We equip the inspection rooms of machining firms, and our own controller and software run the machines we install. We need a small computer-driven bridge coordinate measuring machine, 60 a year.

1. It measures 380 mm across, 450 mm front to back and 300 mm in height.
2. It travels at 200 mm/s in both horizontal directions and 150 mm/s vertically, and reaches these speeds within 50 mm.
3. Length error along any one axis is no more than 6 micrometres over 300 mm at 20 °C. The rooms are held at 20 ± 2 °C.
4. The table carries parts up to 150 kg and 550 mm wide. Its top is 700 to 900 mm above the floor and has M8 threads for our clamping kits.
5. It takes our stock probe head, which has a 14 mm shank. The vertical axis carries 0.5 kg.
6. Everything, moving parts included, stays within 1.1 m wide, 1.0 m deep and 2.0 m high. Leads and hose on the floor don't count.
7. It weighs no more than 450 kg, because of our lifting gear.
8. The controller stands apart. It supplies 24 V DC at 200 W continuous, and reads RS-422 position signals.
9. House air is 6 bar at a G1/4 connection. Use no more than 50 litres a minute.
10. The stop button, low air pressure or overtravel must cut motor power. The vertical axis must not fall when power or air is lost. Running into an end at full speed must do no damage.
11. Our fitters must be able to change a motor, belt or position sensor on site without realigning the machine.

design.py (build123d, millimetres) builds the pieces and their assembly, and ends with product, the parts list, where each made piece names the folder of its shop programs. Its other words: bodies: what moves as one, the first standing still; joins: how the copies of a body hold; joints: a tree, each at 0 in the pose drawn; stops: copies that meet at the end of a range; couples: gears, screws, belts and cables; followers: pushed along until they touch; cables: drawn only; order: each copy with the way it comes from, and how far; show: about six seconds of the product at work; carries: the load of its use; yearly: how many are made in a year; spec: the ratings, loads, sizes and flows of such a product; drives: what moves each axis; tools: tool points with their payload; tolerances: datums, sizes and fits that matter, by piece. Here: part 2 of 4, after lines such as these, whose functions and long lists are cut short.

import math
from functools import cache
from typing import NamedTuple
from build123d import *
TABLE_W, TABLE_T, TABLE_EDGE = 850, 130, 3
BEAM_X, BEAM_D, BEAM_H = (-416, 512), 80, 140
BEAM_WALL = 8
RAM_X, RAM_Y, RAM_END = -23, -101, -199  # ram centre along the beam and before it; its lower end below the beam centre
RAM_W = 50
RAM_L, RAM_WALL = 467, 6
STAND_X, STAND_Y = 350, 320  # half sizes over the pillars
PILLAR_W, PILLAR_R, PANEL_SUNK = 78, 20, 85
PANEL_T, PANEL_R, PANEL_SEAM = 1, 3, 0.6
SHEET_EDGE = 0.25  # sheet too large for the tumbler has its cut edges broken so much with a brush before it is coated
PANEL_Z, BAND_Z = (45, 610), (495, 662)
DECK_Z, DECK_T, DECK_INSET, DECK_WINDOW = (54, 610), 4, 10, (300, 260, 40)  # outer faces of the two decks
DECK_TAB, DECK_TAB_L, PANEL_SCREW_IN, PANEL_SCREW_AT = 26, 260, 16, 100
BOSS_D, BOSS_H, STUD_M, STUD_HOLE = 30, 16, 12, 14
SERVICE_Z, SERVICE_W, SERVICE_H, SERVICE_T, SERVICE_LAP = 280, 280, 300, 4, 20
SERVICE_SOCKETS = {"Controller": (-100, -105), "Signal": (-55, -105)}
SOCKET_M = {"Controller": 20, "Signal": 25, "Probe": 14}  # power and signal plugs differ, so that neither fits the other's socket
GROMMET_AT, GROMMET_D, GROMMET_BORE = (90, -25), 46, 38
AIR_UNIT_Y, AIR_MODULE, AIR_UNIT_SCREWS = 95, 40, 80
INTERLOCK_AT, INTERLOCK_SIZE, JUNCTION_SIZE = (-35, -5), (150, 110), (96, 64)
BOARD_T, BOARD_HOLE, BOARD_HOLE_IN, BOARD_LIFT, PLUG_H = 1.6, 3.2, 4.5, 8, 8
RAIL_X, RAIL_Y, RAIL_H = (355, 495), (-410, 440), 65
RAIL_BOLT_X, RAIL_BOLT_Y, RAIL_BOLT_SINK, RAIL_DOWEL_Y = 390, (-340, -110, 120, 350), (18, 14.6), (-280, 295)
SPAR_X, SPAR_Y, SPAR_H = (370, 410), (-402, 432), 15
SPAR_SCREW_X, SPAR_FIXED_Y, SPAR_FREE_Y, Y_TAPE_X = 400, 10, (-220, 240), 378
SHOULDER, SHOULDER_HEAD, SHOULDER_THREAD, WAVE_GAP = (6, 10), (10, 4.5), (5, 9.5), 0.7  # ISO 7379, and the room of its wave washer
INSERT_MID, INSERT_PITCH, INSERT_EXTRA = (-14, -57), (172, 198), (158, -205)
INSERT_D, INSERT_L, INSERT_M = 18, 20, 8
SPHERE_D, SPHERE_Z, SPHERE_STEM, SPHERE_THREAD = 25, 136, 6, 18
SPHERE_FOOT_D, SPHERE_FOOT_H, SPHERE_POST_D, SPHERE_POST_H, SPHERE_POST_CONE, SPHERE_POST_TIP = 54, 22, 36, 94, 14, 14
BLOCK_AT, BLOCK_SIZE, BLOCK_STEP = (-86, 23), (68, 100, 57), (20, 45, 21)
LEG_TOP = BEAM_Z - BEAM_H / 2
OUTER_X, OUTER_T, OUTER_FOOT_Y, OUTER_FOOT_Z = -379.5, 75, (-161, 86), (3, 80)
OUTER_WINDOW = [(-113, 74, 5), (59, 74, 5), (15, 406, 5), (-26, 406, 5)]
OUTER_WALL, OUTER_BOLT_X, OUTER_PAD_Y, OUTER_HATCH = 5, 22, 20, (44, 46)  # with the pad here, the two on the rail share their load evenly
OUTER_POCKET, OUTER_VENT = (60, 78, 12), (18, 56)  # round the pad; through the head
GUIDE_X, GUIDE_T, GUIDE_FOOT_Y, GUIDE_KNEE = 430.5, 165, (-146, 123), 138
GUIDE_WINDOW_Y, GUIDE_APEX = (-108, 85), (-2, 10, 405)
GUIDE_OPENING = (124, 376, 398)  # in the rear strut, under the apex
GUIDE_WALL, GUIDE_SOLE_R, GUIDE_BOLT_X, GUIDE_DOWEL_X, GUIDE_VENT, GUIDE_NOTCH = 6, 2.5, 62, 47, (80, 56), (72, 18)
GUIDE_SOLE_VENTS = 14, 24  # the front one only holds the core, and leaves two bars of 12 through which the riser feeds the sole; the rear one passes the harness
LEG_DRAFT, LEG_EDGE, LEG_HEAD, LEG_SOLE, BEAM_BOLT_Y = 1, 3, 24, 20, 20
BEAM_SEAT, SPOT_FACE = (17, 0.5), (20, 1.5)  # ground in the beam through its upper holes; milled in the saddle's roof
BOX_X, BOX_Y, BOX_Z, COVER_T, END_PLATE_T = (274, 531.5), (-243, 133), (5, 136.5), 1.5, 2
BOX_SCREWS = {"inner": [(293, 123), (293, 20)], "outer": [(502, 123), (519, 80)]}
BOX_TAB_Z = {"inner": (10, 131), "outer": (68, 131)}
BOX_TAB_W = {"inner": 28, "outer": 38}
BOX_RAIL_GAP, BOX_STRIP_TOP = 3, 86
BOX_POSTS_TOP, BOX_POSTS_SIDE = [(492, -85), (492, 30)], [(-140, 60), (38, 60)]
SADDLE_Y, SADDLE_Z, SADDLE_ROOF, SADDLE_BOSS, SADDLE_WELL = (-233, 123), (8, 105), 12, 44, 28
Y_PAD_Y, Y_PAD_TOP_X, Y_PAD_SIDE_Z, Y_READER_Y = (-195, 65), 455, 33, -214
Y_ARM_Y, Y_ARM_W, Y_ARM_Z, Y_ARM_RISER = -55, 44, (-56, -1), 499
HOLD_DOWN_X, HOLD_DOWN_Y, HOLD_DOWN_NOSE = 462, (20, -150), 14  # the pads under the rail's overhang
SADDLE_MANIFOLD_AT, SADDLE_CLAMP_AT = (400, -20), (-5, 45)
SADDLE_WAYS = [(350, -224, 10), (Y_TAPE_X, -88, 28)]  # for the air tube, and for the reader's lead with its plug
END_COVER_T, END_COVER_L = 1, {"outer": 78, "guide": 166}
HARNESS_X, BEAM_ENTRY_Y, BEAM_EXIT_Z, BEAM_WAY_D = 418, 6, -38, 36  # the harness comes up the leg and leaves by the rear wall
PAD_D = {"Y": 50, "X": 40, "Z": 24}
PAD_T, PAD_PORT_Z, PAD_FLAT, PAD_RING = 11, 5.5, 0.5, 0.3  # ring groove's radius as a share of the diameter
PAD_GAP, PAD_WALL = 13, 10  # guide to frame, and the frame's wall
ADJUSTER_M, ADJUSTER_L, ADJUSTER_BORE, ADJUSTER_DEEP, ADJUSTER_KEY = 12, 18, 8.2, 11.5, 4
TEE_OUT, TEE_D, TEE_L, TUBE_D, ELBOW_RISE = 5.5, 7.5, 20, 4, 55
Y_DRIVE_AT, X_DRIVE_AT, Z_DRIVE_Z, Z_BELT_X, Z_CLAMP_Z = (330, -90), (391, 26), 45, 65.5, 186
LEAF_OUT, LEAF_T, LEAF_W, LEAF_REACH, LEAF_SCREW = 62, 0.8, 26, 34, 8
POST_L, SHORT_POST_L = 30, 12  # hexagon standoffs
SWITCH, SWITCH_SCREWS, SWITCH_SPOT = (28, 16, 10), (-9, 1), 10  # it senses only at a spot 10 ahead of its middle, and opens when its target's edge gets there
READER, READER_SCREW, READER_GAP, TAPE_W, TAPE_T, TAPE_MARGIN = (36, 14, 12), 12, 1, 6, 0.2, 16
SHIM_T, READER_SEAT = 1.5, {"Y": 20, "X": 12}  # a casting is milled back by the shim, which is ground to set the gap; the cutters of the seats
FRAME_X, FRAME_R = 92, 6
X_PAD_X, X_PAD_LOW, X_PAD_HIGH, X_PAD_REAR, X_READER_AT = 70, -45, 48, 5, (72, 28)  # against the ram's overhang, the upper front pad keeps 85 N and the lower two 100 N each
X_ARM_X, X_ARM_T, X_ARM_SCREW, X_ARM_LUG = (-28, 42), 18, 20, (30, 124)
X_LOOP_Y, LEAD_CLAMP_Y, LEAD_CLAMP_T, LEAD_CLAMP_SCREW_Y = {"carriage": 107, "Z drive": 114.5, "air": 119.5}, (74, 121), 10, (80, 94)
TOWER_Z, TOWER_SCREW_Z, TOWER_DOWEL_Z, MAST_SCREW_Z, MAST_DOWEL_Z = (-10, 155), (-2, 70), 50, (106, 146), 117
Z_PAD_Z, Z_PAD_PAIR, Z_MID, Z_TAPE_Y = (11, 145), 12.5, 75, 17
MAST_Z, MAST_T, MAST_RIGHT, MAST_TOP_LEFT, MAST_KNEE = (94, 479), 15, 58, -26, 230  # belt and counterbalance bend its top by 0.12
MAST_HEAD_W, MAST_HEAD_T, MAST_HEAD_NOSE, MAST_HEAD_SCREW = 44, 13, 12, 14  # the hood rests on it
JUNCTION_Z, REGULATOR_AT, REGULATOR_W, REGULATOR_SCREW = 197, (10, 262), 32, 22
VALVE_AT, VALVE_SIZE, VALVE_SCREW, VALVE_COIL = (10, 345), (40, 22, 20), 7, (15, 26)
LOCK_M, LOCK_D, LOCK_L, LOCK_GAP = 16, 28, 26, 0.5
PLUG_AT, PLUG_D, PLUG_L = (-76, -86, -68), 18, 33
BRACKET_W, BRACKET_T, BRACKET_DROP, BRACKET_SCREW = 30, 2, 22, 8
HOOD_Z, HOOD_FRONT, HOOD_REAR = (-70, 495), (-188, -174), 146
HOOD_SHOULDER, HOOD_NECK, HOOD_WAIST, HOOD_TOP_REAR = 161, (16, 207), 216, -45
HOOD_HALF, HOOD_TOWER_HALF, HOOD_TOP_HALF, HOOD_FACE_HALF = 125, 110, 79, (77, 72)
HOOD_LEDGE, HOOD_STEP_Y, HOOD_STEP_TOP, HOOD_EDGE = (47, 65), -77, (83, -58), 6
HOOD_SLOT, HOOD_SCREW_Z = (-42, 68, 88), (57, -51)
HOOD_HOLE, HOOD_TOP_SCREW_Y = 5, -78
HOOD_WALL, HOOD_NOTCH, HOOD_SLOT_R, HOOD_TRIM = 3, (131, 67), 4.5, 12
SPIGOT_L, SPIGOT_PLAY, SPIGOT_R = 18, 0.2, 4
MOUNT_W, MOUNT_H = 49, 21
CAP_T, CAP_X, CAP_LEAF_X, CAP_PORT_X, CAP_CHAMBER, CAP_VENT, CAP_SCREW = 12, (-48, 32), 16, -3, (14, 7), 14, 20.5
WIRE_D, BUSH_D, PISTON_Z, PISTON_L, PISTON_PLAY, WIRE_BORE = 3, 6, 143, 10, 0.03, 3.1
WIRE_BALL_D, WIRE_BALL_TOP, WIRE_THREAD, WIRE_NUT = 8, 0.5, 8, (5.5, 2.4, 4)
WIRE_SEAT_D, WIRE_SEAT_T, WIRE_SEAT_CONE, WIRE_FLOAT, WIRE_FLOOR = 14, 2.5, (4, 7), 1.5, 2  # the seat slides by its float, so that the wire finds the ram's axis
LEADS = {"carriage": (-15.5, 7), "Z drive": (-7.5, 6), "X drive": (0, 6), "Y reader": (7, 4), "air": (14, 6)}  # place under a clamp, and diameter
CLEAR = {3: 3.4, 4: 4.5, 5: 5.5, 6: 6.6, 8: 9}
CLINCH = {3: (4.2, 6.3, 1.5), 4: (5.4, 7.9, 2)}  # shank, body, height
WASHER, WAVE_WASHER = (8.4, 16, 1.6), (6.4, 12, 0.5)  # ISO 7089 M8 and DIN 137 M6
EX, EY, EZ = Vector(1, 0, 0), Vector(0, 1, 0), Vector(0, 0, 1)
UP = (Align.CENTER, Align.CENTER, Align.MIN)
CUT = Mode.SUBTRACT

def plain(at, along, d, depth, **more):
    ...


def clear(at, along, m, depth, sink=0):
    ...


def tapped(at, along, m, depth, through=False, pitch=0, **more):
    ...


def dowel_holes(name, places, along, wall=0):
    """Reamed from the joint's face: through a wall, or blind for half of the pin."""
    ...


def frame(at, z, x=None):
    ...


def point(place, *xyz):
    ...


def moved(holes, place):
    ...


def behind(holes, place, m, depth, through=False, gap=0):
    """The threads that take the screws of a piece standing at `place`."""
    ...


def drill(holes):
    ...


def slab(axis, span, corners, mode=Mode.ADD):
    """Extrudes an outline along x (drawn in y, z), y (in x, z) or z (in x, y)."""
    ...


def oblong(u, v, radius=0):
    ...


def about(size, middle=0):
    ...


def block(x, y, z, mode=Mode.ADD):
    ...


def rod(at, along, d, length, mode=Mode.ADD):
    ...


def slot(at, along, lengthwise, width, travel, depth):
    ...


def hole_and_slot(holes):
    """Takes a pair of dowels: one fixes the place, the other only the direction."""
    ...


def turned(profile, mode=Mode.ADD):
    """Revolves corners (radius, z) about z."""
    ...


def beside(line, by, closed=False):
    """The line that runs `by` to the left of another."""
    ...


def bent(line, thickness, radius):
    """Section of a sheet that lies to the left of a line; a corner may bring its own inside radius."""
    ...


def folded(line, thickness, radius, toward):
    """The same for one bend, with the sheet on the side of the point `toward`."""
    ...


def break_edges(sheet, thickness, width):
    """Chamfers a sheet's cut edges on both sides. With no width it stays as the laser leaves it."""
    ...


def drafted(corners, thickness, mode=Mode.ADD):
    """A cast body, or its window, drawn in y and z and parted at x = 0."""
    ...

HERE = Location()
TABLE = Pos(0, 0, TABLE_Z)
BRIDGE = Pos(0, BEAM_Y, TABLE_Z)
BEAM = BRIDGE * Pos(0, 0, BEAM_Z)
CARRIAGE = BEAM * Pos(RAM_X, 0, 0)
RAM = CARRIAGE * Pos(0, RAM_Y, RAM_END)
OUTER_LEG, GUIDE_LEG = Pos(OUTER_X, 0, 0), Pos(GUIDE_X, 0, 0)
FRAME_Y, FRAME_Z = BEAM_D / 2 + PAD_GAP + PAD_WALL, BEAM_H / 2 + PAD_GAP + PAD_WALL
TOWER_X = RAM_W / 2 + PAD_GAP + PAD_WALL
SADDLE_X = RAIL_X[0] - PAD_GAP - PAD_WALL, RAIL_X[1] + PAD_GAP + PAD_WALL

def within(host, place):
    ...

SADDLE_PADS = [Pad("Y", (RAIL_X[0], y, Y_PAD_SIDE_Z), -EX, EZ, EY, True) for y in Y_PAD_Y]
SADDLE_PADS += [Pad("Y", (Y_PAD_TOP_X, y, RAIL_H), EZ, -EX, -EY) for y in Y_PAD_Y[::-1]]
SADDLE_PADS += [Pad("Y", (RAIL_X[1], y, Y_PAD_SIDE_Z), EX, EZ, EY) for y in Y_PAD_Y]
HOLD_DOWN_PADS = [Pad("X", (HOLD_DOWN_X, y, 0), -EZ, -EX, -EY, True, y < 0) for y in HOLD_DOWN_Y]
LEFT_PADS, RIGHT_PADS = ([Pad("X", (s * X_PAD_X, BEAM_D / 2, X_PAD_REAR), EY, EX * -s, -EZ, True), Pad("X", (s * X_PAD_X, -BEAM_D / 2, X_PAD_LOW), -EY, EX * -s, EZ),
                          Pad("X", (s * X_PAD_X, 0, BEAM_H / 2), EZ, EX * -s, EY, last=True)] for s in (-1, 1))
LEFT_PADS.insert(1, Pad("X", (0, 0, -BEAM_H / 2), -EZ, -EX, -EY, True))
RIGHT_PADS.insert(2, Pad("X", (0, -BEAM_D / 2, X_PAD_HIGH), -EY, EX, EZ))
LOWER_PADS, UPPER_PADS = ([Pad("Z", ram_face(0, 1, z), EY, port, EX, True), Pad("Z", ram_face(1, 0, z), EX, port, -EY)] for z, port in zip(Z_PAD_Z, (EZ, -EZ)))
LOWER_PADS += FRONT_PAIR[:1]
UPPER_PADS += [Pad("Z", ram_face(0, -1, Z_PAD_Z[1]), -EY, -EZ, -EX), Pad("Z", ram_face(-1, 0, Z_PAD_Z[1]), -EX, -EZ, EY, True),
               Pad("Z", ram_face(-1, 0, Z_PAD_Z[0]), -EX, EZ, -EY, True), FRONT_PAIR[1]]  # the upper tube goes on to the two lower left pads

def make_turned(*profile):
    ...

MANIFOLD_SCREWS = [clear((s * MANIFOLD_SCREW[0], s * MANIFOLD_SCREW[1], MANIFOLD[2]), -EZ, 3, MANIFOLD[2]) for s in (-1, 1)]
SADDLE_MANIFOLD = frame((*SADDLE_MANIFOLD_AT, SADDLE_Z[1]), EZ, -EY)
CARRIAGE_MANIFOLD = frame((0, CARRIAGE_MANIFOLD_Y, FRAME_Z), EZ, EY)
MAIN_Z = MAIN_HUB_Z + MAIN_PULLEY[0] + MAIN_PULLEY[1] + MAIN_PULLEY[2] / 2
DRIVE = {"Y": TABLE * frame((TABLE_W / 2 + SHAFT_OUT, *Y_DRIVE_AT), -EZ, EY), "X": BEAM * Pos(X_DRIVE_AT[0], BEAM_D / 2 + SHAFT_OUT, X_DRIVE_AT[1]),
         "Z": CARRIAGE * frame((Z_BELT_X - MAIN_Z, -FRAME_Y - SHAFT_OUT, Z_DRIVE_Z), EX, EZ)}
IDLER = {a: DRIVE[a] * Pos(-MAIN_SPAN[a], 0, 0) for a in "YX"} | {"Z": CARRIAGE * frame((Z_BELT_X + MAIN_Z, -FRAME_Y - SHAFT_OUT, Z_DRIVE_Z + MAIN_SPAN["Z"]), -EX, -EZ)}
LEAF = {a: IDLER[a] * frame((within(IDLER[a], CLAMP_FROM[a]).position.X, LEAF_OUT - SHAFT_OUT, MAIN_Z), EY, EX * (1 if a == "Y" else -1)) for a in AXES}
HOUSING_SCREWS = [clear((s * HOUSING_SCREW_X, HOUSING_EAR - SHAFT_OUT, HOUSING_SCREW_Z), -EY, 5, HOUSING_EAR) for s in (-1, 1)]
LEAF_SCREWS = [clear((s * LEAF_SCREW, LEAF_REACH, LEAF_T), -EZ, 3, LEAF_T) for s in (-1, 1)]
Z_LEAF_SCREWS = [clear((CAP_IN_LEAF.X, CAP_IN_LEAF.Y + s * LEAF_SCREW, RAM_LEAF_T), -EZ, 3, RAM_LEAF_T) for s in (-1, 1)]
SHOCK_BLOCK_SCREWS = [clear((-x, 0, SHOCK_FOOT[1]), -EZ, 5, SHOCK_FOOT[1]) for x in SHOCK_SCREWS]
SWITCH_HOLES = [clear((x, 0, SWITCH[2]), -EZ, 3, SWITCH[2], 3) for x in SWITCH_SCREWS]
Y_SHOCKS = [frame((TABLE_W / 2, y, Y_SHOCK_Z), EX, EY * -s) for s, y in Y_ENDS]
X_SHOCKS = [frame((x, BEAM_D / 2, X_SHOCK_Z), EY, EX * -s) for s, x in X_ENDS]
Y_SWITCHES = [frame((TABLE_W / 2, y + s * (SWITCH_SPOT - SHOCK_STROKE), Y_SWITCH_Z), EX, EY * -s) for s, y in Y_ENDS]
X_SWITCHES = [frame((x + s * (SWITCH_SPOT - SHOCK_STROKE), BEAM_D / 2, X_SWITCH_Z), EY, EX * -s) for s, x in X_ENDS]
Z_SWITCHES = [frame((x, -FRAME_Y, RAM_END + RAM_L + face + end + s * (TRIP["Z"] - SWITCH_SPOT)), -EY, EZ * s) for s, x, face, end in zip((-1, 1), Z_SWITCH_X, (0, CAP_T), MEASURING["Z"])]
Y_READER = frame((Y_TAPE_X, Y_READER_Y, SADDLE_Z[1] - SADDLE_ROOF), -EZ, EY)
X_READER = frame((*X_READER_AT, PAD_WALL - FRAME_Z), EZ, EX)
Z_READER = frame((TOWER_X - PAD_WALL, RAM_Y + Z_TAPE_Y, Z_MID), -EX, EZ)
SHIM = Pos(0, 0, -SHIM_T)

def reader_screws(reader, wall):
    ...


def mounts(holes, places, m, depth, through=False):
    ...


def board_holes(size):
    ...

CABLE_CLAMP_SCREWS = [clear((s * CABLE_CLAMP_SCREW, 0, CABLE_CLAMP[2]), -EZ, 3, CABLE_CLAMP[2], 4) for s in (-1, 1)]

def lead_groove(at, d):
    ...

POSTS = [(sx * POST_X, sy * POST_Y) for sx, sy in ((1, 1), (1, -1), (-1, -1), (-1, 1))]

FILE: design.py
def stand_plan(inset):
    """Anticlockwise from the front left pillar's rear edge: pillars stand out from sunken panels."""
    x, y, w, s = STAND_X, STAND_Y, PILLAR_W, PANEL_SUNK
    half = [(-x, w - y), (-x, -y, PILLAR_R - inset), (w - x, -y), (w + s - x, s - y), (x - w - s, s - y), (x - w, -y), (x, -y, PILLAR_R - inset), (x, w - y), (x - s, w + s - y), (x - s, y - w - s)]
    return beside(half + [(-c[0], -c[1], *c[2:]) for c in half], inset, True)


def panel_line(side, inset):
    line = [c for c in (stand_plan(inset)[7:11] if side else stand_plan(inset)[:8])]
    for end, inner in ((0, 1), (-1, -2)):
        way = (Vector(*line[inner][:2]) - Vector(*line[end][:2])).normalized() * PANEL_SEAM
        line[end] = (line[end][0] + way.X, line[end][1] + way.Y)
    return line


def panel_screws(side, z, inset=0):
    return [clear((STAND_X - PANEL_SUNK - inset, u, z) if side else (u, PANEL_SUNK - STAND_Y + inset, z), -EX if side else EY, 4, PANEL_T) for u in (-PANEL_SCREW_AT, PANEL_SCREW_AT)]


PANEL_SCREW_Z = DECK_Z[0] + PANEL_SCREW_IN, DECK_Z[1] - PANEL_SCREW_IN
HALF_TURNS = [HERE, Rot(0, 0, 180)]
SERVICE = frame((STAND_X - PANEL_SUNK, 0, SERVICE_Z), EX, EY)
SERVICE_SCREWS = [clear((sx * (SERVICE_W - SERVICE_LAP) / 2, sy * (SERVICE_H - SERVICE_LAP) / 2, SERVICE_T), -EZ, 4, SERVICE_T) for sx in (-1, 1) for sy in (-1, 1)]
SERVICE_NUTS = [plain(h.at + h.along * (SERVICE_T + PANEL_T), -h.along, CLINCH[4][0], PANEL_T) for h in moved(SERVICE_SCREWS, SERVICE)]


@cache
def make_panel(side, window=False, edge=SHEET_EDGE):
    with BuildPart() as panel:
        slab("z", PANEL_Z, bent(panel_line(side, 0), PANEL_T, PANEL_R))
        if window:
            slab("x", about(4 * PANEL_T, STAND_X - PANEL_SUNK), oblong(about(SERVICE_W - 2 * SERVICE_LAP), about(SERVICE_H - 2 * SERVICE_LAP, SERVICE_Z), 8), CUT)
        break_edges(panel, PANEL_T, edge)
        drill([h for z in PANEL_SCREW_Z for h in panel_screws(side, z)] + SERVICE_NUTS * window)
    return panel.part


@cache
def make_band(side, edge=SHEET_EDGE):
    with BuildPart() as band:
        slab("z", BAND_Z, bent(panel_line(side, -PANEL_T), PANEL_T, PANEL_R))
        break_edges(band, PANEL_T, edge)
        drill(panel_screws(side, PANEL_SCREW_Z[1], -PANEL_T))
    return band.part


DECK_THREADS = [h for side in (False, True) for h in mounts(panel_screws(side, -PANEL_SCREW_IN), HALF_TURNS, 4, DECK_T, True)]


@cache
def make_stand_deck(edge=SHEET_EDGE):
    x, y = STAND_X - PANEL_SUNK - PANEL_T, STAND_Y - PANEL_SUNK - PANEL_T
    with BuildPart() as deck:
        slab("z", (-DECK_T, 0), stand_plan(DECK_INSET))
        for axis, half in (("x", y), ("y", x)):
            slab(axis, about(DECK_TAB_L), bent([(half, -DECK_TAB), (half, 0), (-half, 0), (-half, -DECK_TAB)], DECK_T, DECK_T))
        slab("z", (-DECK_T, 0), oblong(about(DECK_WINDOW[0]), about(DECK_WINDOW[1]), DECK_WINDOW[2]), CUT)
        break_edges(deck, DECK_T, edge)
        drill([plain((*p, 0), -EZ, STUD_HOLE, DECK_T) for p in POSTS] + DECK_THREADS)
    return deck.part


BOSS_PROFILE = [(STUD_M / 2, 0), (BOSS_D / 2, 0), (BOSS_D / 2, BOSS_H - 1), (BOSS_D / 2 - 1, BOSS_H), (STUD_M / 2, BOSS_H)]


def make_frame_boss():
    return make_turned(*BOSS_PROFILE)


INTERLOCK = frame((*INTERLOCK_AT, -BOARD_LIFT), -EZ, -EX)
AIR_UNIT = Pos(0, AIR_UNIT_Y, SERVICE_T)
AIR_UNIT_THREADS = [tapped((s * AIR_UNIT_SCREWS, 0, 0), EZ, 5, 10) for s in (-1, 1)]
AIR_UNIT_HOLES = [clear(h.at - EZ * SERVICE_T, EZ, 5, SERVICE_T) for h in moved(AIR_UNIT_THREADS, AIR_UNIT)]
SERVICE_CLAMP = Pos(GROMMET_AT[0], GROMMET_AT[1] - 70, SERVICE_T)
INTERLOCK_THREADS = behind(board_holes(INTERLOCK_SIZE), INTERLOCK, 3, SERVICE_T, True, BOARD_LIFT)
SERVICE_THREADS = INTERLOCK_THREADS + behind(CABLE_CLAMP_SCREWS, SERVICE_CLAMP, 3, SERVICE_T, True)


@cache
def make_service_plate(edge=SHEET_EDGE):
    with BuildPart() as plate:
        slab("z", (0, SERVICE_T), oblong(about(SERVICE_W), about(SERVICE_H), 6))
        break_edges(plate, SERVICE_T, edge)
        drill([plain((*p, 0), EZ, SOCKET_M[kind] + 0.3, SERVICE_T) for kind, p in SERVICE_SOCKETS.items()] + [plain((*GROMMET_AT, 0), EZ, GROMMET_D, SERVICE_T)])
        drill(SERVICE_SCREWS + AIR_UNIT_HOLES + SERVICE_THREADS)
    return plate.part


# ================================================================ table, rail and what stands on the table
INSERTS = [(INSERT_MID[0] + i * INSERT_PITCH[0], INSERT_MID[1] + j * INSERT_PITCH[1]) for i in (1, 0, -1) for j in (0, -1, 1)] + [INSERT_EXTRA]
RAIL_BOLTS = [plain((RAIL_BOLT_X, y, RAIL_H), -EZ, CLEAR[8], RAIL_H, sink=RAIL_BOLT_SINK) for y in RAIL_BOLT_Y]
RAIL_DOWELS = [(RAIL_BOLT_X, y, 0) for y in RAIL_DOWEL_Y]  # their bushes are bonded with the rail aligned on the table
# The spar is steel, like its tape and the work. One screw fixes it; it is free to grow under the two shoulder screws.
SPAR_SCREW = [clear((SPAR_SCREW_X, SPAR_FIXED_Y, RAIL_H + SPAR_H), -EZ, 5, SPAR_H, 5.5)]
SPAR_GUIDES = [plain((SPAR_SCREW_X, y, RAIL_H + SPAR_H), -EZ, CLEAR[6], SPAR_H, sink=(WAVE_WASHER[1] + 1, SPAR_H - SHOULDER[1] + WAVE_GAP)) for y in SPAR_FREE_Y]
RAIL_THREADS = behind(SPAR_SCREW + SPAR_GUIDES, HERE, 5, 14)
TABLE_THREADS = (behind(RAIL_BOLTS, HERE, 8, 22) + mounts(HOUSING_SCREWS, [within(TABLE, DRIVE["Y"]), within(TABLE, IDLER["Y"])], 5, 12)
                 + mounts(SHOCK_BLOCK_SCREWS, Y_SHOCKS, 5, 12) + mounts(SWITCH_HOLES, Y_SWITCHES, 3, 8))


@cache
def make_table():
    with BuildPart() as table:
        block(about(TABLE_W), about(TABLE_W), (-TABLE_T, 0))
        chamfer(table.edges(), TABLE_EDGE)
        for p in INSERTS:
            rod((*p, 0), -EZ, INSERT_D + 0.2, INSERT_L, CUT)
        drill(TABLE_THREADS + dowel_holes("Rail dowel", RAIL_DOWELS, -EZ))
    return table.part


@cache
def make_rail():
    with BuildPart() as rail:
        block(RAIL_X, RAIL_Y, (0, RAIL_H))
        chamfer(rail.edges(), 1.5)
        drill(RAIL_BOLTS + RAIL_THREADS)
        hole_and_slot(dowel_holes("Rail dowel", RAIL_DOWELS, EZ))
    return rail.part


@cache
def make_scale_spar():
    with BuildPart() as spar:
        block(SPAR_X, SPAR_Y, (RAIL_H, RAIL_H + SPAR_H))
        drill(SPAR_SCREW + SPAR_GUIDES)
    return spar.part


INSERT_PROFILE = [(INSERT_M / 2, -INSERT_L), (INSERT_D / 2 - 1, -INSERT_L), (INSERT_D / 2, 1 - INSERT_L), (INSERT_D / 2, -12), (INSERT_D / 2 - 1, -12), (INSERT_D / 2 - 1, -9),
                  (INSERT_D / 2, -9), (INSERT_D / 2, 0), (INSERT_M / 2, 0)]  # the groove keys it in the adhesive
SPHERE_FOOT_PROFILE = [(CLEAR[8] / 2, 0), (SPHERE_FOOT_D / 2, 0), (SPHERE_FOOT_D / 2, 6), (SPHERE_POST_D / 2 + 1, SPHERE_FOOT_H), (CLEAR[8] / 2, SPHERE_FOOT_H)]
SPHERE_STUD = SPHERE_FOOT_H + 12
SPHERE_POST_PROFILE = [(0, -SPHERE_STUD), (INSERT_M / 2 - 0.8, -SPHERE_STUD), (INSERT_M / 2, 0.8 - SPHERE_STUD), (INSERT_M / 2, 0), (SPHERE_POST_D / 2, 0),
                       (SPHERE_POST_D / 2, SPHERE_POST_H - SPHERE_POST_CONE), (SPHERE_POST_TIP / 2, SPHERE_POST_H), (0, SPHERE_POST_H)]
SPHERE_POST_HOLES = [tapped((0, 0, SPHERE_POST_H), -EZ, SPHERE_STEM, 11)]


def make_table_insert():
    return make_turned(*INSERT_PROFILE)


def make_sphere_foot():
    return make_turned(*SPHERE_FOOT_PROFILE)


@cache
def make_sphere_post():
    with BuildPart() as post:
        turned(SPHERE_POST_PROFILE)
        drill(SPHERE_POST_HOLES)
    return post.part


@cache
def make_test_block():
    with BuildPart() as piece:
        block(*[(0, size) for size in BLOCK_SIZE])
        slab("x", (0, BLOCK_STEP[0]), [(0, BLOCK_STEP[2]), (BLOCK_STEP[1], BLOCK_STEP[2], 4.5), (BLOCK_STEP[1], BLOCK_SIZE[2]), (0, BLOCK_SIZE[2])], CUT)
    return piece.part


# ================================================================ bridge
def beam_bolts(x):
    return [tapped((sx * x, sy * BEAM_BOLT_Y, LEG_TOP), -EZ, 8, LEG_HEAD, True) for sx in (-1, 1) for sy in (-1, 1)]


def beam_dowels(x, middle=0):
    return [(middle + s * x, 0, LEG_TOP) for s in (-1, 1)]


def soften(leg, thickness):
    """Rounds a leg's cast edges."""
    fillet([e for face in leg.faces().filter_by(Axis.X) if abs(abs(face.center().X) - thickness / 2) < 0.01 for e in face.edges()], LEG_EDGE)


def leg_outline(foot_y, sole, knee):
    """Anticlockwise in y and z, running past the two faces that are machined."""
    top, over = [(s * BEAM_D / 2, LEG_TOP) for s in (1, -1)], 2 * LEG_EDGE + 4
    past = [(y + (y - foot) * over / (z - knee), z + over) for (y, z), foot in zip(top, foot_y[::-1])]
    return [(foot_y[0], sole - over), (foot_y[1], sole - over), (foot_y[1], knee, 30), *past, (foot_y[0], knee, 30)]


OUTER_OUTLINE = leg_outline(OUTER_FOOT_Y, *OUTER_FOOT_Z)
OUTER_POCKET_Y = about(OUTER_POCKET[1], OUTER_PAD_Y + 8)
OUTER_TUBE_AT = (0, OUTER_PAD_Y + PAD_D["Y"] / 2 - PAD_FLAT + TEE_OUT)
HATCH = frame((OUTER_T / 2, OUTER_PAD_Y, OUTER_HATCH[1]), EX)
OUTER_TUBE_HOLE = plain((*OUTER_TUBE_AT, PAD_GAP), EZ, 10, PAD_WALL)  # the pad's elbow points up into it
OUTER_HOLES = beam_bolts(OUTER_BOLT_X) + [tapped((0, OUTER_PAD_Y, PAD_GAP), EZ, ADJUSTER_M, PAD_WALL, True, 1), OUTER_TUBE_HOLE] + dowel_holes("Leg dowel", beam_dowels(OUTER_BOLT_X), -EZ)


@cache
def outer_leg_body():
    with BuildPart() as leg:
        drafted(OUTER_OUTLINE, OUTER_T)
        drafted(OUTER_WINDOW, OUTER_T, CUT)
        soften(leg, OUTER_T)
    return leg.part


@cache
def outer_leg_room(prints=0):
    inside, wide = about(OUTER_T - 2 * OUTER_WALL), about(TABLE_W)
    with BuildPart() as room:
        slab("x", inside, beside(OUTER_OUTLINE, OUTER_WALL, True))
        slab("x", inside, [(y, z, r + OUTER_WALL) for y, z, r in beside(OUTER_WINDOW, -OUTER_WALL, True)], CUT)
        soften(room, OUTER_T - 2 * OUTER_WALL)
        block(inside, wide, (OUTER_FOOT_Z[0] + OUTER_WALL + 1, LEG_TOP - LEG_HEAD), Mode.INTERSECT)
        slab("x", inside, oblong((OUTER_POCKET_Y[0] - OUTER_WALL, OUTER_POCKET_Y[1] + OUTER_WALL), (-PAD_GAP, PAD_GAP + PAD_WALL), 4), CUT)  # over the pad
        slab("z", (LEG_TOP - LEG_HEAD - 1, LEG_TOP + 1 + prints), oblong(about(OUTER_VENT[0]), about(OUTER_VENT[1]), 6))
        rod((inside[1] - 1, OUTER_PAD_Y, OUTER_HATCH[1]), EX, OUTER_HATCH[0], OUTER_WALL + 1 + prints)  # hatch to the adjuster
    return room.part


@cache
def make_outer_leg():
    with BuildPart() as leg:
        add(outer_leg_body())
        block(about(TABLE_W), about(TABLE_W), (OUTER_FOOT_Z[0], LEG_TOP), Mode.INTERSECT)
        add(outer_leg_room(), mode=CUT)
        slab("z", (0, PAD_GAP), oblong(about(OUTER_POCKET[0]), OUTER_POCKET_Y, OUTER_POCKET[2]), CUT)
        drill(OUTER_HOLES)
    return leg.part


GUIDE_OUTLINE = leg_outline(GUIDE_FOOT_Y, SADDLE_Z[1], GUIDE_KNEE)
GUIDE_WINDOW = [(GUIDE_WINDOW_Y[0], 0), (GUIDE_WINDOW_Y[1], 0), (GUIDE_WINDOW_Y[1], GUIDE_KNEE, 30), (GUIDE_APEX[1], GUIDE_APEX[2], 5), (GUIDE_APEX[0], GUIDE_APEX[2], 5), (GUIDE_WINDOW_Y[0], GUIDE_KNEE, 30)]
GUIDE_FEET = [(a + b) / 2 for a, b in zip(GUIDE_FOOT_Y, GUIDE_WINDOW_Y)]
LEG_BOLTS = [plain((GUIDE_X + s * GUIDE_BOLT_X, y, SADDLE_Z[1] - SADDLE_ROOF), EZ, CLEAR[8], SADDLE_ROOF, sink=SPOT_FACE) for s in (-1, 1) for y in GUIDE_FEET]
LEG_DOWELS = [(GUIDE_X + s * GUIDE_DOWEL_X, y, SADDLE_Z[1]) for s, y in zip((-1, 1), GUIDE_FEET)]
GUIDE_HOLES = (beam_bolts(GUIDE_BOLT_X) + behind(LEG_BOLTS, GUIDE_LEG.inverse(), 8, LEG_SOLE, True) + dowel_holes("Leg dowel", beam_dowels(GUIDE_BOLT_X), -EZ)
               + moved(dowel_holes("Leg dowel", LEG_DOWELS, EZ), GUIDE_LEG.inverse()))


def rear_strut_y(z):
    """Its inner face at a height above the knee."""
    return GUIDE_WINDOW_Y[1] + (GUIDE_APEX[1] - GUIDE_WINDOW_Y[1]) * (z - GUIDE_KNEE) / (GUIDE_APEX[2] - GUIDE_KNEE)


@cache
def guide_leg_body():
    with BuildPart() as leg:
        drafted(GUIDE_OUTLINE, GUIDE_T)
        drafted(GUIDE_WINDOW, GUIDE_T, CUT)
        soften(leg, GUIDE_T)
    return leg.part


@cache
def guide_leg_room(prints=0):
    inside, sole = about(GUIDE_T - 2 * GUIDE_WALL), SADDLE_Z[1]
    rear = [rear_strut_y(z) for z in GUIDE_OPENING[1:]]
    with BuildPart() as room:
        slab("x", inside, beside(GUIDE_OUTLINE, GUIDE_WALL, True))
        slab("x", inside, beside(GUIDE_WINDOW, -GUIDE_WALL, True), CUT)
        block(inside, about(3 * GUIDE_T), (sole, LEG_TOP), Mode.INTERSECT)
        soften(room, GUIDE_T - 2 * GUIDE_WALL)
        block(inside, about(3 * GUIDE_T), (sole + LEG_SOLE, LEG_TOP - LEG_HEAD), Mode.INTERSECT)
        fillet(room.edges().group_by(Axis.Z)[0], GUIDE_SOLE_R)
        slab("z", (LEG_TOP - LEG_HEAD - 1, LEG_TOP + 1 + prints), oblong(about(GUIDE_VENT[0]), about(GUIDE_VENT[1]), 8))
        for y, width in zip(GUIDE_FEET, GUIDE_SOLE_VENTS):
            slab("z", (sole - 1 - prints, sole + LEG_SOLE + 1), oblong(about(GUIDE_VENT[0]), about(width, y), width / 3))
        slab("y", (GUIDE_WINDOW_Y[1] - 2, GUIDE_FEET[1]), oblong(about(GUIDE_NOTCH[0]), (sole - 6, sole + GUIDE_NOTCH[1]), 5))  # the harness enters here
        slab("x", about(GUIDE_OPENING[0]), [(rear[0] - 2, GUIDE_OPENING[1]), (rear[0] + 2 * GUIDE_WALL, GUIDE_OPENING[1]), (rear[1] + 2 * GUIDE_WALL, GUIDE_OPENING[2]), (rear[1] - 2, GUIDE_OPENING[2])])
    return room.part


@cache
def make_guide_leg():
    with BuildPart() as leg:
        add(guide_leg_body())
        block(about(TABLE_W), about(TABLE_W), (SADDLE_Z[1], LEG_TOP), Mode.INTERSECT)
        add(guide_leg_room(), mode=CUT)
        drill(GUIDE_HOLES)
    return leg.part


HOLD_DOWN_SCREWS = [clear((SADDLE_X[1] - PAD_WALL / 2, s * Y_ARM_W / 3, Y_ARM_Z[1]), EZ, 5, SADDLE_Z[0] - Y_ARM_Z[1]) for s in (-1, 1)]
HOLD_DOWNS = [Pos(0, y, 0) for y in HOLD_DOWN_Y]
HOLD_DOWN_THREAD = moved([HOLD_DOWN_PADS[0].thread()], HOLD_DOWNS[0].inverse())
Y_ARM_SCREWS = moved(HOLD_DOWN_SCREWS, Pos(0, Y_ARM_Y, 0))
Y_ARM_HOLES = Y_ARM_SCREWS + behind(LEAF_SCREWS, within(BRIDGE, LEAF["Y"]), 3, 7)
SHELF_Z = -PAD_GAP - PAD_WALL, -PAD_GAP


def under_the_rail(inner):
    """Corners in x and z of what hangs from the saddle's rim and reaches in under the rail."""
    neck, tab = SADDLE_X[1] - PAD_WALL, Y_ARM_Z[1]
    return [(inner, SHELF_Z[0]), (neck, SHELF_Z[0]), (neck, tab), (SADDLE_X[1], tab), (SADDLE_X[1], SADDLE_Z[0]), (Y_ARM_RISER, SADDLE_Z[0]), (Y_ARM_RISER, SHELF_Z[1]), (inner, SHELF_Z[1])]


@cache
def make_hold_down_bracket():
    with BuildPart() as bracket:
        slab("y", about(Y_ARM_W), under_the_rail(HOLD_DOWN_X - HOLD_DOWN_NOSE))
        drill(HOLD_DOWN_SCREWS + HOLD_DOWN_THREAD)
    return bracket.part


@cache
def make_y_drive_arm():
    """Takes the belt's pull, and meets the shock absorbers and limit switches."""
    inner = TABLE_W / 2 + SWITCH[2] + 2
    with BuildPart() as arm:
        slab("y", about(Y_ARM_W, Y_ARM_Y), under_the_rail(inner))
        block((inner, TABLE_W / 2 + LEAF_OUT), about(Y_ARM_W, Y_ARM_Y), (Y_ARM_Z[0], SHELF_Z[0]))
        drill(Y_ARM_HOLES)
    return arm.part


SADDLE_CLAMP = frame((SADDLE_X[1], *SADDLE_CLAMP_AT), EX, EY)
BOX_TOP_SCREWS = [clear((*p, BOX_Z[1]), -EZ, 4, COVER_T) for p in BOX_POSTS_TOP]
BOX_SIDE_SCREWS = [clear((BOX_X[1], *p), -EX, 4, COVER_T) for p in BOX_POSTS_SIDE]
BOX_TOP_POSTS, BOX_SIDE_POSTS = behind(BOX_TOP_SCREWS, HERE, 4, SADDLE_ROOF, True, POST_L), behind(BOX_SIDE_SCREWS, HERE, 4, PAD_WALL + 2, True, SHORT_POST_L)
SADDLE_THREADS = [p.thread(SADDLE_Z[1] - RAIL_H - PAD_GAP - PAD_WALL if p.lift == EZ else 0) for p in SADDLE_PADS]
SADDLE_HOLES = (SADDLE_THREADS + [h._replace(at=h.at + EZ * h.depth, along=-EZ, sink=(0, 0)) for h in LEG_BOLTS] + reader_screws(Y_READER, SADDLE_ROOF) + BOX_TOP_POSTS + BOX_SIDE_POSTS
                + [plain((x, y, SADDLE_Z[1]), -EZ, d, SADDLE_ROOF + FRAME_R) for x, y, d in SADDLE_WAYS] + behind(Y_ARM_SCREWS, HERE, 5, 13) + mounts(HOLD_DOWN_SCREWS, HOLD_DOWNS, 5, 13)
                + behind(MANIFOLD_SCREWS, SADDLE_MANIFOLD, 3, SADDLE_ROOF, True) + behind(CABLE_CLAMP_SCREWS, SADDLE_CLAMP, 3, PAD_WALL + 2, True)
                + dowel_holes("Leg dowel", LEG_DOWELS, -EZ, SADDLE_ROOF))


@cache
def saddle_room():
    """The channel over the rail, with draft, and the bosses of the two upper pads."""
    low, roof, boss = SADDLE_Z[0] - 5, SADDLE_Z[1] - SADDLE_ROOF, RAIL_H + PAD_GAP
    left, right, lean = SADDLE_X[0] + PAD_WALL, SADDLE_X[1] - PAD_WALL, (roof - low) * math.tan(math.radians(LEG_DRAFT))
    with BuildPart() as room:
        slab("y", (SADDLE_Y[0] - 10, SADDLE_Y[1] + 10), [(left, low), (right, low), (right - lean, roof, FRAME_R), (left + lean, roof, FRAME_R)])
        with Locations([(Y_PAD_TOP_X, y, boss) for y in Y_PAD_Y]):
            Cone(SADDLE_BOSS / 2 - 2, SADDLE_BOSS / 2, roof - boss, align=UP, mode=CUT)
        fillet(room.edges().filter_by(GeomType.CIRCLE).group_by(Axis.Z)[-1], FRAME_R / 2)
    return room.part


@cache
def make_saddle():
    with BuildPart() as saddle:
        block(SADDLE_X, SADDLE_Y, SADDLE_Z)
        add(saddle_room(), mode=CUT)
        drill(SADDLE_HOLES)
        for h in LEG_BOLTS:
            rod(h.at + EZ * SPOT_FACE[1], -EZ, SPOT_FACE[0], FRAME_R, CUT)
        slot(point(Y_READER * SHIM, -READER[0] / 2, 0, 0), -EZ, EY, READER_SEAT["Y"], 2 * READER[0], SHIM_T)
    return saddle.part


BOX_IN = BOX_Y[0] + END_PLATE_T, BOX_Y[1] - END_PLATE_T
BOX_SEAM = GUIDE_X + GUIDE_T / 2 + 1


def box_nuts(side):
    return [plain((x, y + s * COVER_T, z), EY * -s, CLINCH[3][0], COVER_T) for y, s in zip(BOX_IN, (1, -1)) for x, z in BOX_SCREWS[side]]


@cache
def make_foot_cover(side, edge=SHEET_EDGE):
    inner = side == "inner"
    x, way, corner = BOX_X[not inner], 1 if inner else -1, 2 * COVER_T + 0.5
    middle, lip = (sum(BOX_X) / 2, sum(BOX_Z) / 2), x + way * BOX_TAB_W[side]
    with BuildPart() as cover:
        slab("y", (BOX_IN[0] + corner, BOX_IN[1] - corner), folded([(x, BOX_Z[0]), (x, BOX_Z[1]), (BOX_SEAM + 0.5 * (not inner), BOX_Z[1])], COVER_T, COVER_T, middle))
        block((x + way * corner, BOX_SEAM)[::way] if inner else (BOX_SEAM + 0.5, x - corner), BOX_IN, (BOX_Z[1] - COVER_T, BOX_Z[1]))
        slab("z", BOX_TAB_Z[side], folded([(lip, BOX_IN[0]), (x, BOX_IN[0]), (x, BOX_IN[1]), (lip, BOX_IN[1])], COVER_T, COVER_T, (middle[0], 0)))
        if inner:  # slides on round the leg's feet
            for y in ((GUIDE_FOOT_Y[0] - 1.5, GUIDE_WINDOW_Y[0] + 1.5), (GUIDE_WINDOW_Y[1] - 1.5, GUIDE_FOOT_Y[1] + 1.5)):
                slab("z", about(4 * COVER_T, BOX_Z[1]), oblong((GUIDE_X - GUIDE_T / 2 - 1, BOX_X[1]), y, 2), CUT)
        break_edges(cover, COVER_T, edge)
        drill(box_nuts(side) + (BOX_TOP_SCREWS if inner else BOX_SIDE_SCREWS))
    return cover.part


END_PLATE_SCREWS = [clear((x, 0, z), EY, 3, END_PLATE_T) for side in BOX_SCREWS.values() for x, z in side]

@cache
def make_foot_end_plate():
    left, right, top, strip = RAIL_X[0] - BOX_RAIL_GAP, RAIL_X[1] + BOX_RAIL_GAP, RAIL_H + BOX_RAIL_GAP, SPAR_X[1] + BOX_RAIL_GAP
    with BuildPart() as plate:
        slab("y", (0, END_PLATE_T), [(BOX_X[0], BOX_Z[0]), (left, BOX_Z[0]), (left, BOX_STRIP_TOP, 2), (strip, BOX_STRIP_TOP, 2), (strip, top, 2), (right, top, 2), (right, BOX_Z[0]),
                                     (BOX_X[1], BOX_Z[0]), (BOX_X[1], BOX_Z[1], 2 * COVER_T), (BOX_X[0], BOX_Z[1], 2 * COVER_T)])
        drill(END_PLATE_SCREWS)
    return plate.part


END_COVERS = {"outer": Pos(BEAM_X[0], 0, 0), "guide": Pos(BEAM_X[1], 0, 0) * Rot(0, 0, 180)}


def end_cover_screws(end):
    return [clear((x, 0, BEAM_H / 2 + END_COVER_T), -EZ, 3, END_COVER_T) for x in (10, END_COVER_L[end] - 8)]


@cache
def make_beam_end_cover(end, edge=SHEET_EDGE):
    """Closes the beam's end, and the holes through which its bolts are reached."""
    top = BEAM_H / 2 + END_COVER_T
    with BuildPart() as cover:
        slab("y", about(BEAM_D), bent([(END_COVER_L[end], top), (-END_COVER_T, top), (-END_COVER_T, 0.5 - BEAM_H / 2)], END_COVER_T, END_COVER_T))
        break_edges(cover, END_COVER_T, edge)
        drill(end_cover_screws(end))
    return cover.part


BEAM_BOLTS = [plain((h.at.X, h.at.Y, BEAM_WALL - BEAM_H / 2), -EZ, CLEAR[8], BEAM_WALL, sink=BEAM_SEAT) for h in moved(beam_bolts(OUTER_BOLT_X), OUTER_LEG) + moved(beam_bolts(GUIDE_BOLT_X), GUIDE_LEG)]
BEAM_DOWELS = {"Outer leg": beam_dowels(OUTER_BOLT_X, OUTER_X), "Guide leg": beam_dowels(GUIDE_BOLT_X, GUIDE_X)}  # their bushes are bonded in the beam with the bridge set square
BEAM_WAYS = [plain((HARNESS_X, BEAM_ENTRY_Y, -BEAM_H / 2), EZ, BEAM_WAY_D, BEAM_WALL), plain((HARNESS_X, BEAM_D / 2, BEAM_EXIT_Z), -EY, BEAM_WAY_D, BEAM_WALL)]
BEAM_THREADS = (mounts(HOUSING_SCREWS, [within(BEAM, DRIVE["X"]), within(BEAM, IDLER["X"])], 5, BEAM_WALL, True) + mounts(SHOCK_BLOCK_SCREWS, X_SHOCKS, 5, BEAM_WALL, True)
                + mounts(SWITCH_HOLES, X_SWITCHES, 3, BEAM_WALL, True) + [h for end, at in END_COVERS.items() for h in behind(end_cover_screws(end), at, 3, BEAM_WALL, True)])


@cache
def make_beam():
    with BuildPart() as beam:
        block(BEAM_X, about(BEAM_D), about(BEAM_H))
        chamfer(beam.edges(), 1)
        slab("x", BEAM_X, oblong(about(BEAM_D - 2 * BEAM_WALL), about(BEAM_H - 2 * BEAM_WALL), 4), CUT)
        drill(BEAM_BOLTS + BEAM_THREADS + [plain((h.at.X, h.at.Y, BEAM_H / 2), -EZ, BEAM_SEAT[0], BEAM_WALL + 1) for h in BEAM_BOLTS])
        for pair in BEAM_DOWELS.values():
            hole_and_slot(moved(dowel_holes("Leg dowel", pair, EZ, BEAM_WALL), within(BEAM, BRIDGE)))
        drill([plain((OUTER_X, 0, -BEAM_H / 2), EZ, OUTER_VENT[0], BEAM_WALL), *BEAM_WAYS])
    return beam.part


# ================================================================ carriage
X_ARM_Z = X_DRIVE_AT[1] + MAIN_Z + LEAF_REACH
X_ARM_FACE = BEAM_D / 2 + LEAF_OUT
X_ARM_SCREWS = [clear((s * X_ARM_SCREW, X_ARM_FACE, X_ARM_Z), -EY, 4, X_ARM_FACE - FRAME_Y, 12) for s in (-1, 1)]
LEAD_CLAMP = frame(((X_ARM_LUG[0] + X_ARM_X[1]) / 2, 0, X_ARM_Z - X_ARM_T / 2), -EZ, EY)
LEAD_CLAMP_SCREWS = [clear((y, 0, LEAD_CLAMP_T), -EZ, 3, LEAD_CLAMP_T, 3) for y in LEAD_CLAMP_SCREW_Y]
X_ARM_HOLES = (X_ARM_SCREWS + behind(LEAF_SCREWS, within(CARRIAGE, LEAF["X"]), 3, 7) + behind(LEAD_CLAMP_SCREWS, LEAD_CLAMP, 3, 8)
               + [plain((X_ARM_X[1], X_LOOP_Y["air"], X_ARM_Z), -EX, LEADS["air"][1] + 0.2, X_ARM_X[1] - X_ARM_LUG[0])])


@cache
def make_x_drive_arm():
    with BuildPart() as arm:
        slab("z", about(X_ARM_T, X_ARM_Z), [(X_ARM_X[0], FRAME_Y), (X_ARM_X[1], FRAME_Y), (X_ARM_X[1], X_ARM_LUG[1]), X_ARM_LUG, (X_ARM_LUG[0], X_ARM_FACE, 4.5), (X_ARM_X[0], X_ARM_FACE)])
        drill(X_ARM_HOLES)
    return arm.part


@cache
def make_lead_clamp():
    """Holds the carriage's two leads under the drive arm; they are laid in with their plugs on."""
    width = X_ARM_X[1] - X_ARM_LUG[0]
    with BuildPart() as clamp:
        slab("z", (0, LEAD_CLAMP_T), oblong(LEAD_CLAMP_Y, about(width), 2))
        for name in ("carriage", "Z drive"):
            slab("y", about(width), lead_groove(X_LOOP_Y[name], LEADS[name][1]), CUT)
        drill(LEAD_CLAMP_SCREWS)
    return clamp.part


def tower_screws(heights, wall=PAD_WALL):
    return [clear((s * (TOWER_X - PAD_WALL / 2), wall - FRAME_Y, z), -EY, 5, wall, wall - PAD_WALL) for s in (-1, 1) for z in heights]


def tower_dowels(z):
    return [(s * (TOWER_X - PAD_WALL / 2), -FRAME_Y, z) for s in (-1, 1)]


def from_far_side(holes):
    return [h._replace(at=h.at + h.along * h.depth, along=-h.along) for h in holes]


BRACKET = Pos(PLUG_AT[0], -FRAME_Y, PLUG_AT[2])
BRACKET_SCREWS = [clear((s * BRACKET_SCREW, -BRACKET_T, 7 - BRACKET_DROP), EY, 3, BRACKET_T) for s in (-1, 1)]
HOOD_SCREWS = [clear((s * HOOD_HALF, PAD_WALL / 2 - FRAME_Y, z), EX * -s, 4, HOOD_WALL)._replace(d=HOOD_HOLE) for s in (-1, 1) for z in HOOD_SCREW_Z]
HOOD_TOP_SCREW = [plain((0, HOOD_TOP_SCREW_Y, HOOD_Z[1]), -EZ, HOOD_HOLE, HOOD_WALL)]
HOOD_POSTS = behind(HOOD_SCREWS, HERE, 4, 8, gap=POST_L)
X_TUBE_X, X_TUBE_Y = X_PAD_X - PAD_D["X"] / 2 + PAD_FLAT - TEE_OUT, BEAM_D / 2 + PAD_PORT_Z
FRAME_THREADS = [p.thread() for p in LEFT_PADS + RIGHT_PADS] + from_far_side([LOWER_PADS[0].thread()])
FRAME_HOLES = (FRAME_THREADS + from_far_side(tower_screws(TOWER_SCREW_Z)) + reader_screws(X_READER, PAD_WALL) + HOOD_POSTS
               + [plain((h.at.X, FRAME_Y, h.at.Z), -EY, 10, PAD_WALL) for h in tower_screws(TOWER_SCREW_Z)] + [plain((0, FRAME_Y, Z_PAD_Z[0]), -EY, 25, PAD_WALL)]  # ways for the keys
               + [plain((s * X_TUBE_X, X_TUBE_Y, FRAME_Z), -EZ, 8, PAD_WALL + 2) for s in (-1, 1)] + behind(X_ARM_SCREWS, HERE, 4, PAD_WALL, True)
               + behind(HOUSING_SCREWS, within(CARRIAGE, DRIVE["Z"]), 5, PAD_WALL, True)
               + behind(MANIFOLD_SCREWS[:1], CARRIAGE_MANIFOLD, 3, PAD_WALL, True) + behind(MANIFOLD_SCREWS[1:], CARRIAGE_MANIFOLD, 3, PAD_WALL)
               + behind(BRACKET_SCREWS, BRACKET, 3, 7) + dowel_holes("Tower dowel", tower_dowels(TOWER_DOWEL_Z), EY, PAD_WALL))
X_READER_SEAT = point(X_READER, -READER[0] / 2 - 1, 0, READER_SEAT["X"] / 2 - SHIM_T)


@cache
def frame_room(prints=0):
    with BuildPart() as room:
        slab("x", about(2 * (FRAME_X + prints)), oblong(about(BEAM_D + 2 * PAD_GAP), about(BEAM_H + 2 * PAD_GAP), FRAME_R))
    return room.part


@cache
def make_carriage_frame():
    with BuildPart() as ring:
        block(about(2 * FRAME_X), about(2 * FRAME_Y), about(2 * FRAME_Z))
        add(frame_room(), mode=CUT)
        drill(FRAME_HOLES)
        slot(X_READER_SEAT, EX, EY, READER_SEAT["X"], READER[1], FRAME_X - X_READER_SEAT.X)
    return ring.part


LOCK = frame((-TOWER_X, RAM_Y, Z_MID), -EX)
Z_TUBE_Y = RAM_Y + RAM_W / 2 + PAD_PORT_Z
Z_TUBE_Z = [point(pads[0].fitting, 0, 0, TEE_OUT).Z for pads in (LOWER_PADS, UPPER_PADS)]
TOWER_THREADS = [p.thread() for p in LOWER_PADS[1:] + UPPER_PADS[1:]]
TOWER_HOLES = (TOWER_THREADS + behind(tower_screws(TOWER_SCREW_Z + MAST_SCREW_Z), HERE, 5, 12) + reader_screws(Z_READER, PAD_WALL)
               + [tapped(LOCK.position, EX, LOCK_M, PAD_WALL, True, 1)] + [plain((-TOWER_X, Z_TUBE_Y, z), EX, 6.5, PAD_WALL) for z in Z_TUBE_Z]
               + dowel_holes("Tower dowel", tower_dowels(TOWER_DOWEL_Z) + tower_dowels(MAST_DOWEL_Z), -EY))


@cache
def make_ram_tower():
    with BuildPart() as tower:
        block(about(2 * TOWER_X), (RAM_Y - TOWER_X, -FRAME_Y), TOWER_Z)
        block(about(RAM_W + 2 * PAD_GAP), (RAM_Y - TOWER_X + PAD_WALL, -FRAME_Y), TOWER_Z, CUT)
        drill(TOWER_HOLES)
    return tower.part


MAST_Y = -FRAME_Y, MAST_T - FRAME_Y
JUNCTION = frame((0, MAST_Y[1] + BOARD_LIFT, JUNCTION_Z), EY, -EX)
REGULATOR = frame((REGULATOR_AT[0], MAST_Y[1], REGULATOR_AT[1]), EY, -EX)
REGULATOR_SCREWS = [clear((s * REGULATOR_SCREW, -12, 3), -EZ, 3, 3) for s in (-1, 1)]
VALVE = frame((VALVE_AT[0], MAST_Y[1], VALVE_AT[1]), EY, -EX)
VALVE_SCREWS = [clear((s * VALVE_SCREW, 0, VALVE_SIZE[2]), -EZ, 3, VALVE_SIZE[2]) for s in (-1, 1)]
MAST_SCREWS = tower_screws(MAST_SCREW_Z, MAST_T)
MAST_HEAD_SCREWS = [clear((s * MAST_HEAD_SCREW, PAD_WALL / 2 - FRAME_Y, MAST_Z[1] + MAST_HEAD_T), -EZ, 5, MAST_HEAD_T, 5.5) for s in (-1, 1)]
JUNCTION_THREADS = behind(board_holes(JUNCTION_SIZE), JUNCTION, 3, 8, gap=BOARD_LIFT)
MAST_THREADS = [UPPER_PADS[0].thread(MAST_T - PAD_WALL)]
MAST_HOLES = (MAST_THREADS + MAST_SCREWS + JUNCTION_THREADS + behind(REGULATOR_SCREWS, REGULATOR, 3, 11) + behind(VALVE_SCREWS, VALVE, 3, 8) + behind(MAST_HEAD_SCREWS, HERE, 5, 14)
              + from_far_side(behind(HOUSING_SCREWS, within(CARRIAGE, IDLER["Z"]), 5, MAST_T, True)) + mounts(SWITCH_HOLES, Z_SWITCHES, 3, 8)
              + dowel_holes("Tower dowel", tower_dowels(MAST_DOWEL_Z), EY, MAST_T))


@cache
def make_mast():
    with BuildPart() as mast:
        slab("y", MAST_Y, [(-TOWER_X - 2, MAST_Z[0]), (MAST_RIGHT, MAST_Z[0]), (MAST_RIGHT, MAST_Z[1], 4), (MAST_TOP_LEFT, MAST_Z[1]), (-TOWER_X - 2, MAST_KNEE)])
        drill(MAST_HOLES)
    return mast.part


WIRE_SEAT_Z = MAST_Z[1] + WIRE_FLOOR
WIRE_SEAT_HOLE = plain((0, RAM_Y, MAST_Z[1] + MAST_HEAD_T), -EZ, WIRE_D + 2 * WIRE_FLOAT, MAST_HEAD_T, sink=(WIRE_SEAT_D + 2 * WIRE_FLOAT, MAST_HEAD_T - WIRE_FLOOR))
WIRE_BALL_Z = WIRE_SEAT_Z + WIRE_SEAT_T - WIRE_SEAT_CONE[1] / 2 + WIRE_BALL_D / 2 * math.sqrt(2)
MAST_HEAD_HOLES = MAST_HEAD_SCREWS + [WIRE_SEAT_HOLE] + behind(HOOD_TOP_SCREW, HERE, 4, 7)


@cache
def make_mast_head():
    with BuildPart() as head:
        slab("z", (MAST_Z[1], MAST_Z[1] + MAST_HEAD_T), oblong(about(MAST_HEAD_W), (RAM_Y - MAST_HEAD_NOSE, PAD_WALL + 2 - FRAME_Y), 2))
        drill(MAST_HEAD_HOLES)
    return head.part


@cache
def make_socket_bracket():
    reach = PLUG_AT[1] + FRAME_Y
    with BuildPart() as bracket:
        slab("x", about(BRACKET_W), bent([(0, -BRACKET_DROP), (0, BRACKET_T), (reach - BRACKET_W / 2, BRACKET_T)], BRACKET_T, BRACKET_T))
        drill(BRACKET_SCREWS + [plain((0, reach, 0), EZ, SOCKET_M["Probe"] + 0.3, BRACKET_T)])
    return bracket.part


def facet(*corners):
    """Cuts away, on both sides of the hood, what lies outside the plane through three corners of its right side."""
    for side in (1, -1):
        a, b, c = (Vector(side * x, y, z) for x, y, z in corners)
        outward = (b - a).cross(c - a).normalized()
        split(bisect_by=Plane(a, z_dir=outward * math.copysign(1, outward.X * side)), keep=Keep.BOTTOM)


@cache
def hood_body():
    """A tower with bevelled front edges, a wider back that steps down over the beam, and a skirt of the same width; it ends below the hood's rim."""
    low, top, waist, length = HOOD_Z[0] - HOOD_TRIM, HOOD_Z[1], HOOD_WAIST, (2 * HOOD_FRONT[0], 2 * HOOD_REAR)

    def across(*right):
        return [(right[0][0], low), *right, *[(-x, z) for x, z in right[::-1]], (-right[0][0], low)]

    with BuildPart() as back:
        slab("y", length, across((HOOD_HALF, waist), (HOOD_STEP_TOP[0], top)))
        facet((HOOD_HALF, HOOD_STEP_Y, 0), (HOOD_HALF, HOOD_STEP_Y, 1), (HOOD_HALF - 1, HOOD_STEP_Y - 1, 0))
        facet((HOOD_HALF, HOOD_STEP_Y, waist), (*HOOD_STEP_TOP, top), (HOOD_HALF - 1, HOOD_STEP_Y - 1, waist))
    with BuildPart() as body:
        slab("y", length, across((HOOD_TOWER_HALF, waist), (HOOD_TOP_HALF, top)))
        slab("y", length, across((HOOD_HALF, HOOD_LEDGE[0]), (HOOD_TOWER_HALF - 5, HOOD_LEDGE[1] + 6)))
        add(back.part)
        slab("x", about(4 * HOOD_HALF), [(HOOD_FRONT[0], low), (HOOD_REAR, low), (HOOD_REAR, HOOD_SHOULDER), HOOD_NECK, (HOOD_TOP_REAR, top), (HOOD_FRONT[1], top)], Mode.INTERSECT)
        facet((HOOD_FACE_HALF[0], HOOD_FRONT[0], low), (HOOD_FACE_HALF[0] + 1, HOOD_FRONT[0] + 1, low), (HOOD_FACE_HALF[1], HOOD_FRONT[1], top))
        fillet([e for e in body.edges() if e.center().Z > HOOD_Z[0] and abs(e.center().Z - waist) > 0.1 and not e.is_interior], HOOD_EDGE)
    return body.part


HOOD_OPENING = [(HOOD_SLOT[0], HOOD_Z[0]), (HOOD_NOTCH[0], HOOD_Z[0]), (*HOOD_NOTCH, HOOD_SLOT_R), (HOOD_SLOT[1], HOOD_NOTCH[1]), (*HOOD_SLOT[1:], HOOD_SLOT_R), (HOOD_SLOT[0], HOOD_SLOT[2], HOOD_SLOT_R)]


@cache
def make_hood():
    with BuildPart() as hood:
        add(hood_body())
        offset(amount=-HOOD_WALL, openings=hood.faces().sort_by(Axis.Z)[0])
        split(bisect_by=Plane.XY.offset(HOOD_Z[0]))
        slab("x", about(4 * HOOD_HALF), HOOD_OPENING, CUT)  # for the beam and its belt
        drill(HOOD_SCREWS + HOOD_TOP_SCREW)
    return hood.part


# ================================================================ ram and counterbalance
SPIGOT = oblong(about(RAM_W - 2 * RAM_WALL - SPIGOT_PLAY), about(RAM_W - 2 * RAM_WALL - SPIGOT_PLAY), SPIGOT_R)
CAP_FRONT = -FRAME_Y - LEAF_OUT - RAM_Y
CAP_PORT = tapped((CAP_PORT_X, CAP_FRONT, RAM_L + PAD_PORT_Z), EY, 3, 5)
CAP_SCREWS = [clear((s * CAP_SCREW, s * CAP_SCREW, RAM_L + CAP_T), -EZ, 3, CAP_T) for s in (-1, 1)]  # the counterbalance comes out with the cap
RAM_THREADS = behind(CAP_SCREWS, HERE, 3, 10)
CAP_HOLES = (CAP_SCREWS + [plain((0, 0, RAM_L + CAP_T), -EZ, BUSH_D, CAP_T - CAP_CHAMBER[1], reamed=True), plain(CAP_PORT.at, EY, 2.5, -CAP_FRONT - 5), CAP_PORT,
              plain((-CAP_VENT, CAP_VENT, RAM_L + CAP_T), -EZ, 4, CAP_T + SPIGOT_L)] + behind(Z_LEAF_SCREWS, within(RAM, LEAF["Z"]), 3, 7))
CAP_ELBOW = frame(CAP_PORT.at, -EY, -EX)
MOUNT_SCREW = tapped((0, MOUNT_W / 2, -MOUNT_H / 2), -EY, 5, 12)
